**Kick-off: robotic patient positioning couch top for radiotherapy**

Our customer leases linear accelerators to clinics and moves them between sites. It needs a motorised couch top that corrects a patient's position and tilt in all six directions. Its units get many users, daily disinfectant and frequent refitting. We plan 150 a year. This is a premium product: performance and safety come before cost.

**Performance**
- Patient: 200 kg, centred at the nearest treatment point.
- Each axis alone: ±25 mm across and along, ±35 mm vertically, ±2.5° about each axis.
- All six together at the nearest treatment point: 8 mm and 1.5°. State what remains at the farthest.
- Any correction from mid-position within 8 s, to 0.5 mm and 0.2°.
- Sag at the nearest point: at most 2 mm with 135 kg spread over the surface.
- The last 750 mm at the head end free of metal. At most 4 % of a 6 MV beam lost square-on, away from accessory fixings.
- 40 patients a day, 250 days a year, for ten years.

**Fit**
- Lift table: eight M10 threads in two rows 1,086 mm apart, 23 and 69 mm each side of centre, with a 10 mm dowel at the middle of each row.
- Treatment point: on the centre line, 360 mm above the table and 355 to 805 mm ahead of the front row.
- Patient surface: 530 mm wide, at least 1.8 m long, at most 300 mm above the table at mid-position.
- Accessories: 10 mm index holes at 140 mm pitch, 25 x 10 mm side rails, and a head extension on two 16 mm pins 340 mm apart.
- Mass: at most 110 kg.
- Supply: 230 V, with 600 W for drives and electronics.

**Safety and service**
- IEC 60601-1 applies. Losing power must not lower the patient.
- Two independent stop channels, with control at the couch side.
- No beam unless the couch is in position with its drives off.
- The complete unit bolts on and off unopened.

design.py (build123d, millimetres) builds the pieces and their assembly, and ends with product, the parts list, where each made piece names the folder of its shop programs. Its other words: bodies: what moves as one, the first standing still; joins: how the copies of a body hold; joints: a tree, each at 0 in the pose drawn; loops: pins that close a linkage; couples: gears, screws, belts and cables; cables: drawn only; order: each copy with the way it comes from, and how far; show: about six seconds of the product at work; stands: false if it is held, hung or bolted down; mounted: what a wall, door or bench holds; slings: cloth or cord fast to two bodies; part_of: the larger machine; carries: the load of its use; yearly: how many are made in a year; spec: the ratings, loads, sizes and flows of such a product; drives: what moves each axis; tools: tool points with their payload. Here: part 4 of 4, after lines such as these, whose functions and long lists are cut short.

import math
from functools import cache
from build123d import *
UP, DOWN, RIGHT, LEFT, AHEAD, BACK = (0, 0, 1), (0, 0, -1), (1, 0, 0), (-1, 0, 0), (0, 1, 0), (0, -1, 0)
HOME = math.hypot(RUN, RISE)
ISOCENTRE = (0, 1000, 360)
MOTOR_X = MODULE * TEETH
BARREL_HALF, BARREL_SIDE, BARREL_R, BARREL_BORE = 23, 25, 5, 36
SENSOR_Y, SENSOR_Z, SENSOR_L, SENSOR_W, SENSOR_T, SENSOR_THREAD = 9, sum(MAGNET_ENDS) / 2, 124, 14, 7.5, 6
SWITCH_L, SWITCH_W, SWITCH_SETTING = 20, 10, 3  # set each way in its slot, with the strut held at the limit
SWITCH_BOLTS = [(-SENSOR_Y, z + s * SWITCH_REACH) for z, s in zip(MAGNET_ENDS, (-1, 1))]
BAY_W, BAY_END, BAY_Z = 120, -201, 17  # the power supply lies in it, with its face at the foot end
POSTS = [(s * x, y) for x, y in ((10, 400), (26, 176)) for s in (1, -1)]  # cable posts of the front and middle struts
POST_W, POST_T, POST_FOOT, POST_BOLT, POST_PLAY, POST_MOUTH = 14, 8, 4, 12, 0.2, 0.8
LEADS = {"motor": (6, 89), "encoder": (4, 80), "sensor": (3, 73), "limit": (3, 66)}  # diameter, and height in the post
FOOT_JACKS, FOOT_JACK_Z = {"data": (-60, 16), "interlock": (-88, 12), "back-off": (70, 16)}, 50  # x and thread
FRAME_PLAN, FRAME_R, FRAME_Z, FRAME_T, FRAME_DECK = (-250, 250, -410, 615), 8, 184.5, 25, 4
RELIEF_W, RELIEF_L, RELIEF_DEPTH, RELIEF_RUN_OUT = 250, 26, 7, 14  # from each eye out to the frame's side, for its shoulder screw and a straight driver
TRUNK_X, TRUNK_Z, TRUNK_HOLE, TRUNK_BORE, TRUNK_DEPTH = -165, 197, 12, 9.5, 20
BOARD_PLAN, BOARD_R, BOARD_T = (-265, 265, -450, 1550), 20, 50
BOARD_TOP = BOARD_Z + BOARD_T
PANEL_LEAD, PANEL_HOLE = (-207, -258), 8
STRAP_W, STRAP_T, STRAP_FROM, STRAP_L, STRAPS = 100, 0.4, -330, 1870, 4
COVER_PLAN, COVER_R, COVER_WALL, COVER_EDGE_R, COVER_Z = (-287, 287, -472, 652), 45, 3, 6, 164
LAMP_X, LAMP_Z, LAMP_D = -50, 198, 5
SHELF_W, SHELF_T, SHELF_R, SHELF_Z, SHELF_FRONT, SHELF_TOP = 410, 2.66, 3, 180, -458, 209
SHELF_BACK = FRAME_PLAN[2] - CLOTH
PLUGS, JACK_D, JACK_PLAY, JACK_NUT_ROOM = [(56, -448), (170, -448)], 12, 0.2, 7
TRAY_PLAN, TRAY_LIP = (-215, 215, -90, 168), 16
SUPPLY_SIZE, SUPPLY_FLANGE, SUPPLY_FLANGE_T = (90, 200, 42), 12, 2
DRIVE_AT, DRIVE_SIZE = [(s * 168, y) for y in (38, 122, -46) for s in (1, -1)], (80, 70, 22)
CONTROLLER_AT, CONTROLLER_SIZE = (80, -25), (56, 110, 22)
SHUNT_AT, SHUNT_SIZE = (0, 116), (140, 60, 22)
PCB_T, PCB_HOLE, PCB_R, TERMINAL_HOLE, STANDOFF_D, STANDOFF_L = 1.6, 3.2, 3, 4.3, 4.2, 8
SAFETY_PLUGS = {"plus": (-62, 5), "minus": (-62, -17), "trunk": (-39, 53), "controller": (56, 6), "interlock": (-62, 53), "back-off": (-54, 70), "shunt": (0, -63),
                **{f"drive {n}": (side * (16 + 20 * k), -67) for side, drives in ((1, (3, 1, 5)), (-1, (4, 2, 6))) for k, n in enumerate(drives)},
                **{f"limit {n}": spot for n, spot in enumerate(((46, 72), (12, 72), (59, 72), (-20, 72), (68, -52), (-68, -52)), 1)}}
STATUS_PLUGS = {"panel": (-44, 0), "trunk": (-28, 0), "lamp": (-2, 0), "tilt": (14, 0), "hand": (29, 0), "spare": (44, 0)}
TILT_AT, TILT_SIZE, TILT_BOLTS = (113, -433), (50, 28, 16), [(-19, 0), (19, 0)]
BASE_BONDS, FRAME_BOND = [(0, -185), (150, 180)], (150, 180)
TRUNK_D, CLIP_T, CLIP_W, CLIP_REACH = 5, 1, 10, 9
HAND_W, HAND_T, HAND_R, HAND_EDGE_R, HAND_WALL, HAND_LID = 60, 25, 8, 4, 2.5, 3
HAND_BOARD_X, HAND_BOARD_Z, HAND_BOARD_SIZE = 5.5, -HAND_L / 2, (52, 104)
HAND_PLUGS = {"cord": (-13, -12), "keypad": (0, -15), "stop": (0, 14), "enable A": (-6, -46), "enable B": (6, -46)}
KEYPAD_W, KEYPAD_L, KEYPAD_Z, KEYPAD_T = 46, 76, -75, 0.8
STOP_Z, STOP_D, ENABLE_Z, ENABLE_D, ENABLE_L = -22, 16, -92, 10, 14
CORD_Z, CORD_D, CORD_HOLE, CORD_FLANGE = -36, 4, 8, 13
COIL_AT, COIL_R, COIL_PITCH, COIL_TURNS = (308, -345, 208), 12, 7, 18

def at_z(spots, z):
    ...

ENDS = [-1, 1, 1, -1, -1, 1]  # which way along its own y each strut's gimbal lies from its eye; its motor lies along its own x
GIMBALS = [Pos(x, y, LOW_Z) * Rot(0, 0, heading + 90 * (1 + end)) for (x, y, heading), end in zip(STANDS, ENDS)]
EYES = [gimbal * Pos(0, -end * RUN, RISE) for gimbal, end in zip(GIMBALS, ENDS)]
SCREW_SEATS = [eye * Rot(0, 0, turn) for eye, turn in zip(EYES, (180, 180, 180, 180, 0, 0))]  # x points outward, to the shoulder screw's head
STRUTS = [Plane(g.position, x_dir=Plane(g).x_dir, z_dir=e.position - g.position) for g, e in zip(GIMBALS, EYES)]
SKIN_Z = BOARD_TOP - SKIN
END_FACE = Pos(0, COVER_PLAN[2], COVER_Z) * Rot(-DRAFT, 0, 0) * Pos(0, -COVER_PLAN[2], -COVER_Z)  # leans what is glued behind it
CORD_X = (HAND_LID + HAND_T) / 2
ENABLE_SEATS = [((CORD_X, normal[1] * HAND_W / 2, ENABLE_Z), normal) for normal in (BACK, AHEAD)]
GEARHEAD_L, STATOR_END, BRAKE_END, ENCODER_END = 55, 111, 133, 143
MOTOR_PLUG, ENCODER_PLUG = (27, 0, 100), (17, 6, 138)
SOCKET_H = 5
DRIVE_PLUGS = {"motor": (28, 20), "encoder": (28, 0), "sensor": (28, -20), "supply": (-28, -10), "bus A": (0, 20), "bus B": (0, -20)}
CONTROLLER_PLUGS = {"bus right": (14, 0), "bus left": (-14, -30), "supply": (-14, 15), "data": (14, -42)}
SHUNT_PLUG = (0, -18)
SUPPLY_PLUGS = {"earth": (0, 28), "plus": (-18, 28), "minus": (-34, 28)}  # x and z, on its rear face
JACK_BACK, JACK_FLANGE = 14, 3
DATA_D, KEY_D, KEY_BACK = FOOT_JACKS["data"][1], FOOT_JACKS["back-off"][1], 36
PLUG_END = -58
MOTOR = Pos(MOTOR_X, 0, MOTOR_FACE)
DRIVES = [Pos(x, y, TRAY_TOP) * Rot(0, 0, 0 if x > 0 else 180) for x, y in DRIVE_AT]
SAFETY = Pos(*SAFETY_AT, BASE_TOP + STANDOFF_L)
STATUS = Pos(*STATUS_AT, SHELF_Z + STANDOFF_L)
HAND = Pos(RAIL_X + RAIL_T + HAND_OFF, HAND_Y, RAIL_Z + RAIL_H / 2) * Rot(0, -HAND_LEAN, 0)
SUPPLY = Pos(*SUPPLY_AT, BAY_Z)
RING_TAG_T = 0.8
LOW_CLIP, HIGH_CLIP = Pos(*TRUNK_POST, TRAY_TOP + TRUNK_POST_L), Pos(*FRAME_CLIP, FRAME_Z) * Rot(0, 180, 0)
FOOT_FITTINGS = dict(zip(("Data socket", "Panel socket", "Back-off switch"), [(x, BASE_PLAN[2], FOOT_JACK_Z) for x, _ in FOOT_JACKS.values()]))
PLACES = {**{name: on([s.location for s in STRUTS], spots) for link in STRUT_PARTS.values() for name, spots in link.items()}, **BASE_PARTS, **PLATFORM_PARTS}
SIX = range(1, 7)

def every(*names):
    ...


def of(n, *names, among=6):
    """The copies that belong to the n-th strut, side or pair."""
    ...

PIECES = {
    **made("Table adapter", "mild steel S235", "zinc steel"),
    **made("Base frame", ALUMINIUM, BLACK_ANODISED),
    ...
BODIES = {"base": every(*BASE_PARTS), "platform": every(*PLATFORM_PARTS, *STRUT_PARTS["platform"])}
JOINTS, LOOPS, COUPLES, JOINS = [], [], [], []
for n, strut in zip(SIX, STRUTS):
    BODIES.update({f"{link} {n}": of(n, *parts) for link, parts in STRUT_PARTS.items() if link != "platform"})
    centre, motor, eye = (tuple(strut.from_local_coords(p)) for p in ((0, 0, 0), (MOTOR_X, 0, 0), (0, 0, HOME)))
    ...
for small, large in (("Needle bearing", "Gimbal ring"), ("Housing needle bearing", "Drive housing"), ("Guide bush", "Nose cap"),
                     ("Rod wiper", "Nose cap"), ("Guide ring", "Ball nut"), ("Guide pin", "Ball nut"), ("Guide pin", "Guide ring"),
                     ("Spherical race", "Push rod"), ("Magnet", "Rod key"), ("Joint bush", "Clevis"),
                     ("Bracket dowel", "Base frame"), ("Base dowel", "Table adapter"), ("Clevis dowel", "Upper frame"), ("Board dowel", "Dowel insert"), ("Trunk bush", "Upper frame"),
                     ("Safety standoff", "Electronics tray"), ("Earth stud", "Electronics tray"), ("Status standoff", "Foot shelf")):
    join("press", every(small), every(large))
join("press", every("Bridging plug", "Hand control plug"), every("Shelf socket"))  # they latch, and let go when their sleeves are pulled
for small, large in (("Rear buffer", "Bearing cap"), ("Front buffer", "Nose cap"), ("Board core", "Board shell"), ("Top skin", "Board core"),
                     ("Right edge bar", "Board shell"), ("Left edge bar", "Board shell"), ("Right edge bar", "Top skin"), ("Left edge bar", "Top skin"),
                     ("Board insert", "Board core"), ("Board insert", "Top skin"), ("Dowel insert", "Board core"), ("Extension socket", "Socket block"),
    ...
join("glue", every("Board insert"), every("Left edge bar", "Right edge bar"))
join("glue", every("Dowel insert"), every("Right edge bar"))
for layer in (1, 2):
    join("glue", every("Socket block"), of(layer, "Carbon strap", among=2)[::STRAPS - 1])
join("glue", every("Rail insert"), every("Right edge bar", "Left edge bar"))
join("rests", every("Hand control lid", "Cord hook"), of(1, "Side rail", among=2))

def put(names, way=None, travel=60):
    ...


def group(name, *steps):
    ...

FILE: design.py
def strut_steps(n):
    s, mine = STRUTS[n - 1], lambda *names: of(n, *names)
    x, y, z = s.x_dir, s.y_dir, s.z_dir
    bearings = zip(mine("Bearing outer ring"), mine("Bearing inner ring"))
    both = lambda name, way: [put([copy], way * sign, 25) for copy, sign in zip(mine(name), (1, -1))]
    return [
        group(f"rod {n}", put(mine("Push rod")), put(mine("Spherical race", "Spherical ball"), -x, 30),
              put(mine("Rod key"), -x, 20), put(mine("Magnet"), -x, 20), put(mine("Key screw"), -x, 20)),
        group(f"nose {n}", put(mine("Nose cap")), put(mine("Guide bush"), -z, 20), put(mine("Front buffer"), -z, 20), put(mine("Rod wiper"), z, 20)),
        group(f"ring {n}", put(mine("Gimbal ring")), *both("Needle bearing", x), *both("Bracket washer", x)),
        group(f"strut {n}", put(mine("Drive housing")), *both("Housing needle bearing", y), *both("Housing washer", y),
              *[put(list(rings), z, 30) for rings in bearings],
              put(mine("Bearing shim"), z, 20), put(mine("Bearing cap"), z, 20), put(mine("Rear buffer"), z, 20),
              put(mine("Ball screw", "Ball nut", "Backup nut"), z, 180), put(mine("Guide ring"), z, 100), put(mine("Guide pin"), x, 20),
              put([f"@rod {n}"], z, 90), put(mine("Set screw"), x, 20),
              put(mine("Barrel"), z, 230), put(mine("Barrel screw"), -z, 60), put([f"@nose {n}"], z, 100), put(mine("Nose screw"), z, 30),
              put(mine("Gearhead", "Gearhead shaft", "Motor stator", "Motor rotor", "Brake", "Encoder"), z, 50), put(mine("Motor screw"), -z, 35),
              {"put": mine("Parallel key"), "path": [tuple(x * 4), tuple(z * -25)]},
              put(mine("Screw gear"), -z, 30), put(mine("Locknut"), -z, 20),
              put(mine("Motor gear"), -z, 30), put(mine("Gear washer"), -z, 20), put(mine("Gear screw"), -z, 20),
              put(mine("Gear lid"), -z, 20), put(mine("Lid screw"), -z, 20),
              put([f"@ring {n}"], -z, 50), *both("Housing pin", y), put(mine("Ring set screw"), -z, 35),
              put(mine("Length sensor", "Limit switch"), -x, 30), put(mine("Sensor screw"), -x, 30)),
    ]


def across(n):
    return STRUTS[n - 1].x_dir


def bush_steps(n):
    return group(f"clevis {n}", put(of(n, "Clevis")), *[put([bush], across(n) * sign, 20) for bush, sign in zip(of(n, "Joint bush"), (1, -1))])


def mounting_steps(n):
    """A strut is lowered between its brackets and pinned, and leans on a rest of the assembly jig."""
    return [put([f"@strut {n}"], UP, 120),
            *[{"put": [pin], "path": [tuple(across(n) * sign * 29), (0, 0, 30)]} for pin, sign in zip(of(n, "Bracket pin"), (1, -1))],
            put(of(n, "Bracket set screw"), UP, 20)]


def eye_steps(n):
    """The frame stands on the jig's pillars until all six shoulder screws are in."""
    outward = Plane(SCREW_SEATS[n - 1]).x_dir
    return [put(of(n, "Shoulder screw"), outward, RELIEF_W), {"put": of(n, "Shoulder nut"), "path": [tuple(outward * -12.5), (0, 0, -15)]}]


HAND_OUT = Plane(HAND).x_dir
SIDES = ((1, RIGHT), (2, LEFT))

ORDER = [
    group("tray", put(every("Electronics tray")), put(every("Safety standoff", "Earth stud"), DOWN, 30), put(every("Earth tag"), UP, 30),
          put(every("Earth nut"), UP, 30), put(every("Servo drive", "Controller", "Shunt regulator", "Safety board"), UP),
          put(every("Unit screw"), DOWN, 20), put(every("Safety screw"), UP, 50),
          put(every("Trunk post"), UP), put(every("Trunk post screw"), DOWN, 20), put(every("Base clip"), UP, 20), put(every("Base clip screw"), UP, 20)),
    *[step for n in SIX for step in strut_steps(n)],
    *map(bush_steps, SIX),
    *[group(f"bar {k}", put([bar]), put(of(k, "Rail insert", among=2), -Vector(way), 30)) for (k, way), bar in zip(SIDES, every("Right edge bar", "Left edge bar"))],
    group("core", put(every("Board core")), put(every("Socket block"), AHEAD), put(every("Extension socket"), AHEAD, 70), put(every("Index bush"), UP, 20),
          *[put([strap], DOWN if k < STRAPS else UP, 20) for ply in ("Root strap", "Carbon strap") for k, strap in enumerate(every(ply))],
          *[put([f"@bar {k}"], way, 30) for k, way in SIDES]),
    group("frame", put(every("Upper frame")), put(every("Clevis dowel", "Frame earth tag", "Frame clip"), DOWN, 40), put(every("Frame earth screw", "Frame clip screw"), DOWN, 20),
          *[put([f"@clevis {n}"], DOWN, 40) for n in SIX], put(every("Clevis screw"), UP, 30)),
    group("board", put(every("Board shell")), put(["@core"], UP), put(every("Board insert", "Dowel insert"), UP),
          put(every("Top skin"), UP, 20), put(every("Indicator panel"), UP, 20), put(every("Board dowel"), DOWN, 20),
          *[put(of(k, name, among=2), way) for k, way in SIDES for name in ("Rail spacer", "Side rail", "Rail screw")]),
    group("shelf", put(every("Foot shelf")), put(every("Status standoff", "Shelf socket"), DOWN, 30), put(every("Shelf socket nut", "Status board", "Tilt switch"), UP, 30),
          put(every("Status screw"), UP, 30), put(every("Tilt screw"), DOWN, 20)),
    group("panel", put(every("Foot panel")), put(every(*FOOT_FITTINGS), BACK, 45), put(every(*[f"{name} nut" for name in FOOT_FITTINGS]), AHEAD, 45)),
    group("foot cover", put(every("Foot cover")), put(every("Status window", "Cover block"), AHEAD), put(every("Status lamp"), Plane(END_FACE).y_dir)),
    group("hand control", put(every("Hand control case")), put(every("Keypad", "Stop button"), HAND_OUT, 30), put(every("Stop button nut"), -HAND_OUT, 30),
          *[put([button], way, 20) for button, (_, way) in zip(every("Enable button"), ENABLE_SEATS)],
          *[{"put": [nut], "path": [tuple(Vector(way) * -ENABLE_L), tuple(HAND_OUT * -HAND_T)]} for nut, (_, way) in zip(every("Enable button nut"), ENABLE_SEATS)],
          put(every("Cord grommet", "Hand control board"), -HAND_OUT, 25), put(every("Hand control lid"), -HAND_OUT, 20), put(every("Hand control screw"), -HAND_OUT, 20)),
    put(every("Table adapter")), put(every("Base dowel"), UP, 30), put(every("Base frame"), UP, 30), put(every("Base screw", "Bracket dowel"), UP, 40),
    put(every("Gimbal bracket"), UP), put(every("Bracket screw"), UP),
    put(["@tray"], UP), put(every("Tray screw", "Base earth tag"), UP), put(every("Base earth screw"), UP),
    *[step for n in SIX for step in mounting_steps(n)],
    put(every("Power supply", "Cable post", "Rear landing post", "Front landing post"), UP, 80), put(every("Supply screw", "Post screw", "Landing buffer"), UP, 80),
    put(["@frame"], UP, 40), *[step for n in SIX for step in eye_steps(n)],
    put(["@board"], UP, 30), put(every("Board screw"), DOWN, 45),
    {"put": every("Bellows"), "in_place": "opened"},
    *[put(of(k, name, among=2), way) for k, way in SIDES for name in ("Side strip", "Side cover")],
    put(every("End strip", "Front cover"), AHEAD), put(["@panel"], BACK), put(["@shelf"], BACK),
    *[put([copy for copy, place in zip(every(name), PLACES[name]) if Plane(place).z_dir.dot(Vector(way)) > 0.9], way, 50)
      for name in ("Strip screw", "Cover screw") for way in (RIGHT, LEFT, AHEAD)],
    put(every("Panel screw", "Shelf screw"), BACK, 50),
    put(every("Trunk bush"), BACK, 60), put(["@foot cover"], BACK), put(every("Block screw", "Bridging plug", "Hand control plug"), DOWN, 30),
    put(["@hand control"], UP, 40), put(every("Cord hook"), UP, 40),
]

# ================================================================ cables
BEND = 3.6  # radius, in diameters
EARTH = "#9cc420 rubber"
# Heights at which leads cross the base. On its landing buffers the frame is still above the highest.
FLOOR_LAYER, BUS_LAYER, MID_LAYER, LEFT_BUS_LAYER, HIGH_LAYER = 37, 69, 77, 84, 96
REAR_WAYS = {"motor": [(228, -95)], "encoder": [(208, -80)], "sensor": [(135, -120)], "limit": [(120, -110), (112, -85)]}  # onto the tray
TRUNK_WAY = [(-95, -300), (-95, -260), (-95, -205), (-122, -140), (-124, -105)]  # under the frame, inside the left rear strut and its clevis


def run(body, d, *corners):
    """Stations of a cable along straight legs with round bends."""
    corners = [Vector(c) for c in corners]
    ways = [(b - a).normalized() for a, b in zip(corners, corners[1:])]
    stations = [(corners[0], ways[0])]
    for corner, a, b in zip(corners[1:], ways, ways[1:]):
        half = math.radians(a.get_angle(b)) / 2
        leg, bulge = BEND * d * math.tan(half), BEND * d * (1 / math.cos(half) - 1)
        stations += [(corner - a * leg, a), (corner + (b - a).normalized() * bulge, (a + b).normalized()), (corner + b * leg, b)]
    stations.append((corners[-1], ways[-1]))
    return [[body, tuple(p), tuple(way)] for k, (p, way) in enumerate(stations) if k == 0 or (p - stations[k - 1][0]).length > 0.5]


def cable(d, *runs, finish="black rubber"):
    return {"d": d, "finish": finish, "through": [station for stations in runs for station in stations]}


def loop(first, second, bow):
    """The middle of a free loop between two runs, which stands off their chord by its slack."""
    a, b = Vector(first[-1][1]), Vector(second[0][1])
    return [*first, [second[0][0], tuple((a + b) / 2 + Vector(bow)), tuple((b - a).normalized())], *second]


def above(spot, z):
    return Vector(spot.X, spot.Y, z)


def arch(d, start, end, z, body="base", **more):
    return cable(d, run(body, d, start, above(start, z), above(end, z), end), **more)


def inside(frame, *spots):
    return [(frame * Pos(*spot)).position for spot in spots]


def sockets(frame, plugs, height):
    return dict(zip(plugs, inside(frame, *at_z(plugs.values(), height))))


AT_DRIVE = [sockets(frame, DRIVE_PLUGS, DRIVE_SIZE[2] + SOCKET_H) for frame in DRIVES]
AT_SUPPLY = {name: inside(SUPPLY, (x, SUPPLY_SIZE[1] / 2 + SOCKET_H, z))[0] for name, (x, z) in SUPPLY_PLUGS.items()}
AT_CONTROLLER = sockets(PLACES["Controller"][0], CONTROLLER_PLUGS, CONTROLLER_SIZE[2] + SOCKET_H)
AT_SHUNT, = inside(PLACES["Shunt regulator"][0], (*SHUNT_PLUG, SHUNT_SIZE[2] + SOCKET_H))
AT_TILT, = inside(PLACES["Tilt switch"][0], (0, 0, TILT_SIZE[2] + SOCKET_H))
TAG_R = 5.5
AT_EARTH, = inside(PLACES["Earth tag"][0], (-TAG_R, 0, RING_TAG_T))
AT_REAR_BOND, = inside(PLACES["Base earth tag"][0], (0, -TAG_R, RING_TAG_T))
AT_BOND = sockets(PLACES["Base earth tag"][1], {"tray": (-TAG_R, 0), "frame": (TAG_R, 0)}, RING_TAG_T)
AT_PANEL = {name: inside(PLACES[fitting][0], (0, 0, back))[0] for name, fitting, back in zip(FOOT_JACKS, FOOT_FITTINGS, (JACK_BACK, JACK_BACK, KEY_BACK))}
AT_SHELF = sockets(Pos(), dict(zip(("spare", "hand"), PLUGS)), SHELF_Z + JACK_BACK)
AT_SAFETY, AT_STATUS = sockets(SAFETY, SAFETY_PLUGS, PCB_T), sockets(STATUS, STATUS_PLUGS, PCB_T)
ON_HAND_BOARD = {name: Vector(HAND_BOARD_X + PCB_T, y, HAND_BOARD_Z + z) for name, (y, z) in HAND_PLUGS.items()}


# Slack of the loops, for each left and right strut: outward, ahead and up.
BOWS = [{"motor": (-30, 30, 0), "encoder": (-10, 20, -20), "sensor": (-15, 20, -10), "limit": (-15, 25, -15)},
        {"motor": (-25, 0, 40), "encoder": (-25, 10, 30), "sensor": (-15, 0, 15), "limit": (-15, 0, 12)},
        {"motor": (15, -5, -45), "encoder": (20, 0, -45), "sensor": (-15, 0, -30), "limit": (-15, 0, -30)}]


def strut_cables(n):
    """Four free loops from the strut to its post or its sockets, and the short leads on the strut."""
    body, frame, top = f"barrel {n}", STRUTS[n - 1].location, ENDS[n - 1]
    face, out, over, ((_, rear), (_, front)) = -BARREL_SIDE - SENSOR_T / 2, -BARREL_SIDE - SENSOR_T, top * (BARREL_HALF + 5), SWITCH_BOLTS
    over_the_barrel = lambda y, z: inside(frame, (out, y, z), (out - 11, y, z), (out - 11, over, z + 12), (MOTOR_X + 20, over, z + 12))
    (mx, _, mz), (ex, ey, ez) = MOTOR_PLUG, ENCODER_PLUG
    starts = {"motor": inside(frame * MOTOR, MOTOR_PLUG, (mx + 6, 0, mz)),
              "encoder": inside(frame * MOTOR, (ex, top * ey, ez), (ex, top * (ey + 15), ez), (ex, top * (ey + 15), mz - 15), (ex + 16, top * (ey + 15), mz - 15)),
              "sensor": over_the_barrel(SENSOR_Y, rear + 14), "limit": over_the_barrel(-SENSOR_Y, rear + SWITCH_L / 2 - 2)}
    if n > len(POSTS):  # a rear strut's leads stay low, clear of the frame, and run ahead on both sides of it
        beside_the_barrel = lambda y, z: inside(frame, (out, y, z), (out - 12, y, z), (out - 12, y - top * 8, z + 15))
        starts = {"motor": inside(frame * MOTOR, MOTOR_PLUG, (mx + 22, 0, mz), (mx + 22, -top * 20, mz + 12)),
                  "encoder": inside(frame * MOTOR, (ex, -top * ey, ez), (ex, -top * (ey + 12), ez), (ex, -top * (ey + 20), ez + 15)),
                  "sensor": beside_the_barrel(SENSOR_Y, rear + 14), "limit": beside_the_barrel(-SENSOR_Y, rear + SWITCH_L / 2 - 2)}
    cables = []
    for name, (d, z) in LEADS.items():
        socket = AT_SAFETY[f"limit {n}"] if name == "limit" else AT_DRIVE[n - 1][name]
        side = math.copysign(1, frame.position.X)
        if n <= len(POSTS):
            x, y = POSTS[n - 1]
            way = [(x, y + POST_T, z), (x, socket.Y + (30 if name == "limit" else 0), z), above(socket, z)]
        else:
            way = [*[(side * x, y, z) for x, y in REAR_WAYS[name]], above(socket, z)]
        outward, along, rise = BOWS[(n - 1) // 2][name]
        cables.append(cable(d, loop(run(body, d, *starts[name]), run("base", d, *way, socket), (side * outward, along, rise)),
                            finish="#e07818 rubber" if name == "motor" else "grey rubber"))
    out_and_back = [cable(1.5, run(body, 1.5, *inside(frame, (face, y, rear + SWITCH_L / 2), (face, y, front - SWITCH_L / 2)))) for y in (-SENSOR_Y - 2, 2 - SENSOR_Y)]
    x, z = MOTOR_PLUG[0] - 3, (STATOR_END + BRAKE_END) / 2
    return [*cables, *out_and_back, cable(1.5, run(body, 1.5, *inside(frame * MOTOR, (16, 0, z), (x, 0, z), (x, 0, MOTOR_PLUG[2] + 8))))]


def through_frame(x, plug, z):
    """Corners from a plug of the status board through the frame's foot end."""
    return [plug, above(plug, z), (x, plug.Y - 14, z - 3), (x, SHELF_BACK - 19, TRUNK_Z), (x, FRAME_PLAN[2] + 35, TRUNK_Z)]


def in_hand(d, name, x, *corners):
    """Stations of a lead inside the hand control, from its header."""
    header = ON_HAND_BOARD[name]
    return run("platform", d, *inside(HAND, tuple(header), (x, header.Y, header.Z), *corners))


def hand_cord():
    """From the hand control's board through the strain relief, down its coil and round the bellows' corner to the plug."""
    x, y, top = COIL_AT
    turn = lambda a: ["platform", (x + COIL_R * math.cos(a), y + COIL_R * math.sin(a), top - COIL_PITCH * (a - math.pi) / (2 * math.pi)),
                      tuple(Vector(-COIL_R * math.sin(a), COIL_R * math.cos(a), -COIL_PITCH / (2 * math.pi)).normalized())]
    coil = [turn(math.pi * (1 + k / 4)) for k in range(8 * COIL_TURNS + 1)]
    low, (px, py) = top - COIL_PITCH * COIL_TURNS - 6, PLUGS[1]
    header = ON_HAND_BOARD["cord"]
    lead = run("platform", CORD_D, *inside(HAND, tuple(header), tuple(header + Vector(12, 0, 10)), (CORD_X, header.Y, CORD_Z), (CORD_X, -HAND_W / 2 - 9, CORD_Z)))
    tail = [(x - COIL_R, y - 50, low), (x - COIL_R, py - 4, low), (px, py, low), (px, py, SHELF_Z + PLUG_END)]
    return cable(CORD_D, lead, coil, run("platform", CORD_D, *tail), finish="#3a3a42 rubber")


def trunk():
    """Its free loop rolls between two clips."""
    plug, eye = AT_SAFETY["trunk"], CLIP_T + TRUNK_D / 2
    high, = inside(HIGH_CLIP, (CLIP_REACH, CLIP_W, eye))
    low, = inside(LOW_CLIP, (CLIP_REACH, CLIP_W, eye))
    way = [*at_z(TRUNK_WAY[:2], TRUNK_Z), *at_z(TRUNK_WAY[2:], high.Z), high - Vector(0, 28), high]
    upper = run("platform", TRUNK_D, *through_frame(high.X, AT_STATUS["trunk"], 224), *way)
    bight = [["platform", (high.X, low.Y + 30, high.Z - 5), AHEAD], ["base", above((high + low) / 2 + Vector(0, 165), low.Z + 13), Vector(low.X - high.X, 0, low.Z - high.Z).normalized()]]
    return cable(TRUNK_D, upper, [[body, tuple(p), tuple(way)] for body, p, way in bight], run("base", TRUNK_D, low, above(plug, low.Z), plug), finish="grey rubber")


def earth_loop():
    low, high = AT_BOND["frame"], Vector(*FRAME_BOND, FRAME_Z - RING_TAG_T) + Vector(TAG_R, 0)
    below = run("base", 3, low, low + Vector(0, 0, 20), low + Vector(20, 0, 20))
    return cable(3, loop(below, run("platform", 3, high + Vector(20, 0, -14), high + Vector(0, 0, -14), high), (60, 0, 0)), finish=EARTH)


def supply_lead(name, lane, finish):
    """From the supply's back, low between the rear struts, and between two of the drives' plugs to its terminal."""
    start, end, edge = AT_SUPPLY[name], AT_SAFETY[name], TRAY_PLAN[2]
    corners = [start, start + Vector(0, 20), (lane, edge - 32, start.Z), (lane, edge + 2, BUS_LAYER), (lane, end.Y - 30, BUS_LAYER), above(end, BUS_LAYER), end]
    return cable(5, run("base", 5, *corners), finish=finish)


def panel_lead(name, *corners, finish):
    """From the back of a fitting of the foot panel."""
    start = AT_PANEL[name]
    return cable(4, run("base", 4, start, *corners), finish=finish)


def lamp_wire(side, finish):
    leg, pin = inside(PLACES["Status lamp"][0], (side * 1.2, 0, -4))[0], AT_STATUS["lamp"] + Vector(0, side)
    rise = leg + Vector(0, 6)
    return cable(1.2, run("platform", 1.2, leg, rise, above(rise, LAMP_Z + 12 + side), above(pin, LAMP_Z + 12 + side), pin), finish=finish)


def bus(port, z, *drives):
    """From the controller along one side's drives, in at each one's rear socket and out at its front one."""
    stops = [AT_CONTROLLER[port], *[p for n in drives for p in sorted((AT_DRIVE[n - 1]["bus A"], AT_DRIVE[n - 1]["bus B"]), key=lambda p: p.Y)]]
    return [arch(3, start, end, BUS_LAYER if k else z, finish="#7a3f98 rubber") for k, (start, end) in enumerate(zip(stops[::2], stops[1::2]))]


DATA, INTERLOCK, BACK_OFF = AT_CONTROLLER["data"], AT_SAFETY["interlock"], AT_SAFETY["back-off"]
BAY_LANE, TRAY_LANE, TRAY_CROSSING = 56, 46, 80  # beside the supply, right of the safety board, and ahead of it

# Rails:  230 V 3 A stays inside the supply's closed, earthed case, behind its own inlet, switch and two fuses.
#         24 V 25 A from the supply to the safety board, which splits it into
#         24 V motors, through K1 and K2 in series and a 10 A fuse for each drive. A drive is set to take 3.6 A at most, which gives the full speed up
#              to 5 kN; its 5 A and 6.5 A are winding currents. The shunt regulator burns what a sinking patient feeds back;
#         24 V release, 1.6 A, through K3 and K4 in series and a 3 A fuse, for the six brakes and the drives' safe torque off;
#         24 V logic, 1 A, through a 3 A fuse, for drives, controller, status board, tilt switch and the hand control's keypad;
#         24 V for each stop channel, 90 mA, through a fast 160 mA fuse and 22 ohms of its own, so that a pinched cord can't weld a 0.5 A contact.
# Earth:  from the supply to the base frame; from there to the tray's stud, and by a free loop to the upper frame.
# Strut n: motor and brake by the orange cable on drive n's power stage and brake output; encoder by the thicker grey cable on its feedback
#         input; length sensor by a thinner one on its second input; both limit switches in series, by their own lead to the safety board.
# Stops:  channel A feeds the coils of K1 and K3, channel B those of K2 and K4. Each runs through the accelerator's emergency-off (interlock socket),
#         in channel A all twelve limit switches, then the tilt switch, one enable button of the hand control (or the control room's enable keys)
#         and the stop button; the controller switches the low side, and reads the limit switches. Either channel cuts motors and torque, and drops the brakes.
# Back-off: while its key is held turned, the switch in the foot panel bridges the limit and tilt contacts, and nothing else, and tells the controller,
#         which then only creeps toward home at 1 mm/s and holds the beam off. Emergency-off, enable buttons and stop button still act.
# Beam:   an isolated contact on the interlock socket, closed only while K3 and K4 have dropped and the controller holds K5 in for "in position".
# Data:   Ethernet from the data socket to the controller; CAN to the drives; one serial line through the trunk to keypad and panel.
# The supply's fan is inside it, and fed by it; it draws through the base frame's wells and blows out at the foot panel.
# Leads end in keyed plugs that latch, or in ring terminals; only sockets and tags are drawn
CABLES = [
    cable(3, run("base", 3, AT_SUPPLY["earth"], above(AT_REAR_BOND, AT_SUPPLY["earth"].Z), AT_REAR_BOND), finish=EARTH),
    arch(3, AT_EARTH, AT_BOND["tray"], 50, finish=EARTH),
    earth_loop(),
    supply_lead("plus", -61, "#c0281e rubber"),
    supply_lead("minus", -81, "black rubber"),
    *[arch(6, AT_SAFETY[f"drive {n}"], AT_DRIVE[n - 1]["supply"], HIGH_LAYER) for n in SIX],
    arch(5, AT_SAFETY["shunt"], AT_SHUNT, HIGH_LAYER),
    arch(5, AT_SAFETY["controller"], AT_CONTROLLER["supply"], MID_LAYER, finish="grey rubber"),
    panel_lead("data", AT_PANEL["data"] + Vector(0, 12), (-50, -350, FLOOR_LAYER), (-50, TRAY_PLAN[2] - 12, FLOOR_LAYER), (DATA.X, TRAY_PLAN[2] - 12, FLOOR_LAYER),
               (DATA.X, TRAY_PLAN[2] - 12, MID_LAYER), above(DATA, MID_LAYER), DATA, finish="#1f4fa0 rubber"),
    panel_lead("interlock", AT_PANEL["interlock"] + Vector(0, 10), (-BAY_LANE, -365, FOOT_JACK_Z), (-BAY_LANE, -320, FLOOR_LAYER), (-BAY_LANE, BAY_END - 30, FLOOR_LAYER),
               (-118, BAY_END + 40, FLOOR_LAYER), (-118, INTERLOCK.Y - 60, FLOOR_LAYER), (-118, INTERLOCK.Y - 25, 58), above(INTERLOCK, 58), INTERLOCK, finish="grey rubber"),
    panel_lead("back-off", AT_PANEL["back-off"] + Vector(0, 6), (BAY_LANE, -355, FOOT_JACK_Z), (BAY_LANE, BAY_END, FOOT_JACK_Z), (TRAY_LANE, TRAY_PLAN[2] - 20, FOOT_JACK_Z),
               (TRAY_LANE, TRAY_CROSSING, FOOT_JACK_Z), (BACK_OFF.X + 30, TRAY_CROSSING, 58), above(BACK_OFF, 58), BACK_OFF, finish="grey rubber"),
    *bus("bus right", BUS_LAYER, 5, 1, 3),
    *bus("bus left", LEFT_BUS_LAYER, 6, 2, 4),
    *[lead for n in SIX for lead in strut_cables(n)],
    trunk(),
    cable(3, run("platform", 3, *through_frame(TRUNK_X - 2.5, AT_STATUS["panel"], 211), (PANEL_LEAD[0], PANEL_LEAD[1] - 50, FRAME_Z + 6), (*PANEL_LEAD, FRAME_Z + 6),
                 (*PANEL_LEAD, SKIN_Z)), finish="grey rubber"),
    *[lamp_wire(side, colour) for side, colour in ((-1, "#c0281e rubber"), (1, "black rubber"))],
    arch(4, AT_STATUS["tilt"], AT_TILT, 226, "platform", finish="grey rubber"),
    arch(CORD_D, AT_STATUS["spare"], AT_SHELF["spare"], 212, "platform", finish="grey rubber"),
    arch(CORD_D, AT_STATUS["hand"], AT_SHELF["hand"], 220, "platform", finish="grey rubber"),
    hand_cord(),
    cable(2, in_hand(2, "stop", 16, (16, 0, STOP_Z - STOP_D / 2))),
    cable(2, run("platform", 2, *inside(HAND, tuple(ON_HAND_BOARD["keypad"]), (HAND_T - KEYPAD_T, 0, KEYPAD_Z)))),
    *[cable(1.5, in_hand(1.5, name, CORD_X, (CORD_X, HAND_PLUGS[name][0], ENABLE_Z), tuple(Vector(spot) - Vector(normal) * ENABLE_L)))
      for name, (spot, normal) in zip(("enable A", "enable B"), ENABLE_SEATS)],
]

PATIENT = (*ISOCENTRE[:2], BOARD_TOP)  # centre of mass of the rated load: a pelvis or abdomen in the beam


def pose(x=0, y=0, z=0, pitch=0, roll=0, yaw=0):
    """The six strut travels for a pose of the board, turned about the isocentre."""
    move = Pos(x, y, z) * Pos(ISOCENTRE) * Rot(pitch, roll, yaw) * Pos(ISOCENTRE).inverse()
    return {f"strut {n}": round(((move * eye).position - gimbal.position).length - HOME, 2) for n, gimbal, eye in zip(SIX, GIMBALS, EYES)}


SHOW = [{"light": True, "seconds": 0.3}, *[{"move": pose(**step), "seconds": 0.6} for step in (
    {"z": -40}, {"z": 40}, {"x": 30}, {"x": -30}, {"y": 30}, {"y": -30}, {"pitch": 3}, {"pitch": -3}, {"roll": 3}, {"roll": -3}, {"yaw": 3}, {"yaw": -3}, {})]]

product = {
    "name": "Six-axis radiotherapy couch top",
    "yearly": 150,
    "part_of": "lift table of a linear accelerator",
    "stands": False,
    "mounted": ["Table adapter-1"],
    "pieces": PIECES,
    "bodies": BODIES,
    "joins": JOINS,
    "joints": JOINTS,
    "loops": LOOPS,
    "couples": COUPLES,
    "slings": [["Bellows-1", "base", "platform"]],
    # 0.2 N m rated at 5 A, through 32:1 and a lead of 4 at an efficiency of 0.7; the drives are set to 6.5 A peak. 4800 rpm give 10 mm/s, which lifts the board at 20.
    # The rated patient asks 3.2 kN of a strut at home, 5 kN at the end of any one axis, and 5.4 kN with 10 mm and 2 degrees on all six at once.
    # Each axis has its whole range about any isocentre up to y = 1450. The six ranges don't combine freely, as on any such platform:
    # the controller refuses a target beyond a strut's travel or rated force, beyond 22 degrees in a joint,
    # or where a strut, a cover, a plug or the upper frame would come within 2 mm of another piece or of a landing buffer
    "drives": [{"joint": f"strut {n}", "by": of(n, "Motor stator", "Motor rotor"), "rated": 7000, "peak": 9000, "speed": 10, "brake": True} for n in SIX],
    "tools": [{"on": "Top skin-1", "at": PATIENT, "payload_kg": 200}],
    "carries": [{"on": ["Top skin-1"], "newtons": 1960}],
    "cables": CABLES,
    "order": ORDER,
    "show": SHOW,
    "spec": {"grams": 85000, "size": [None, BOARD_PLAN[3] - COVER_PLAN[2], BOARD_TOP], "volts": 230, "watts": 600},
}
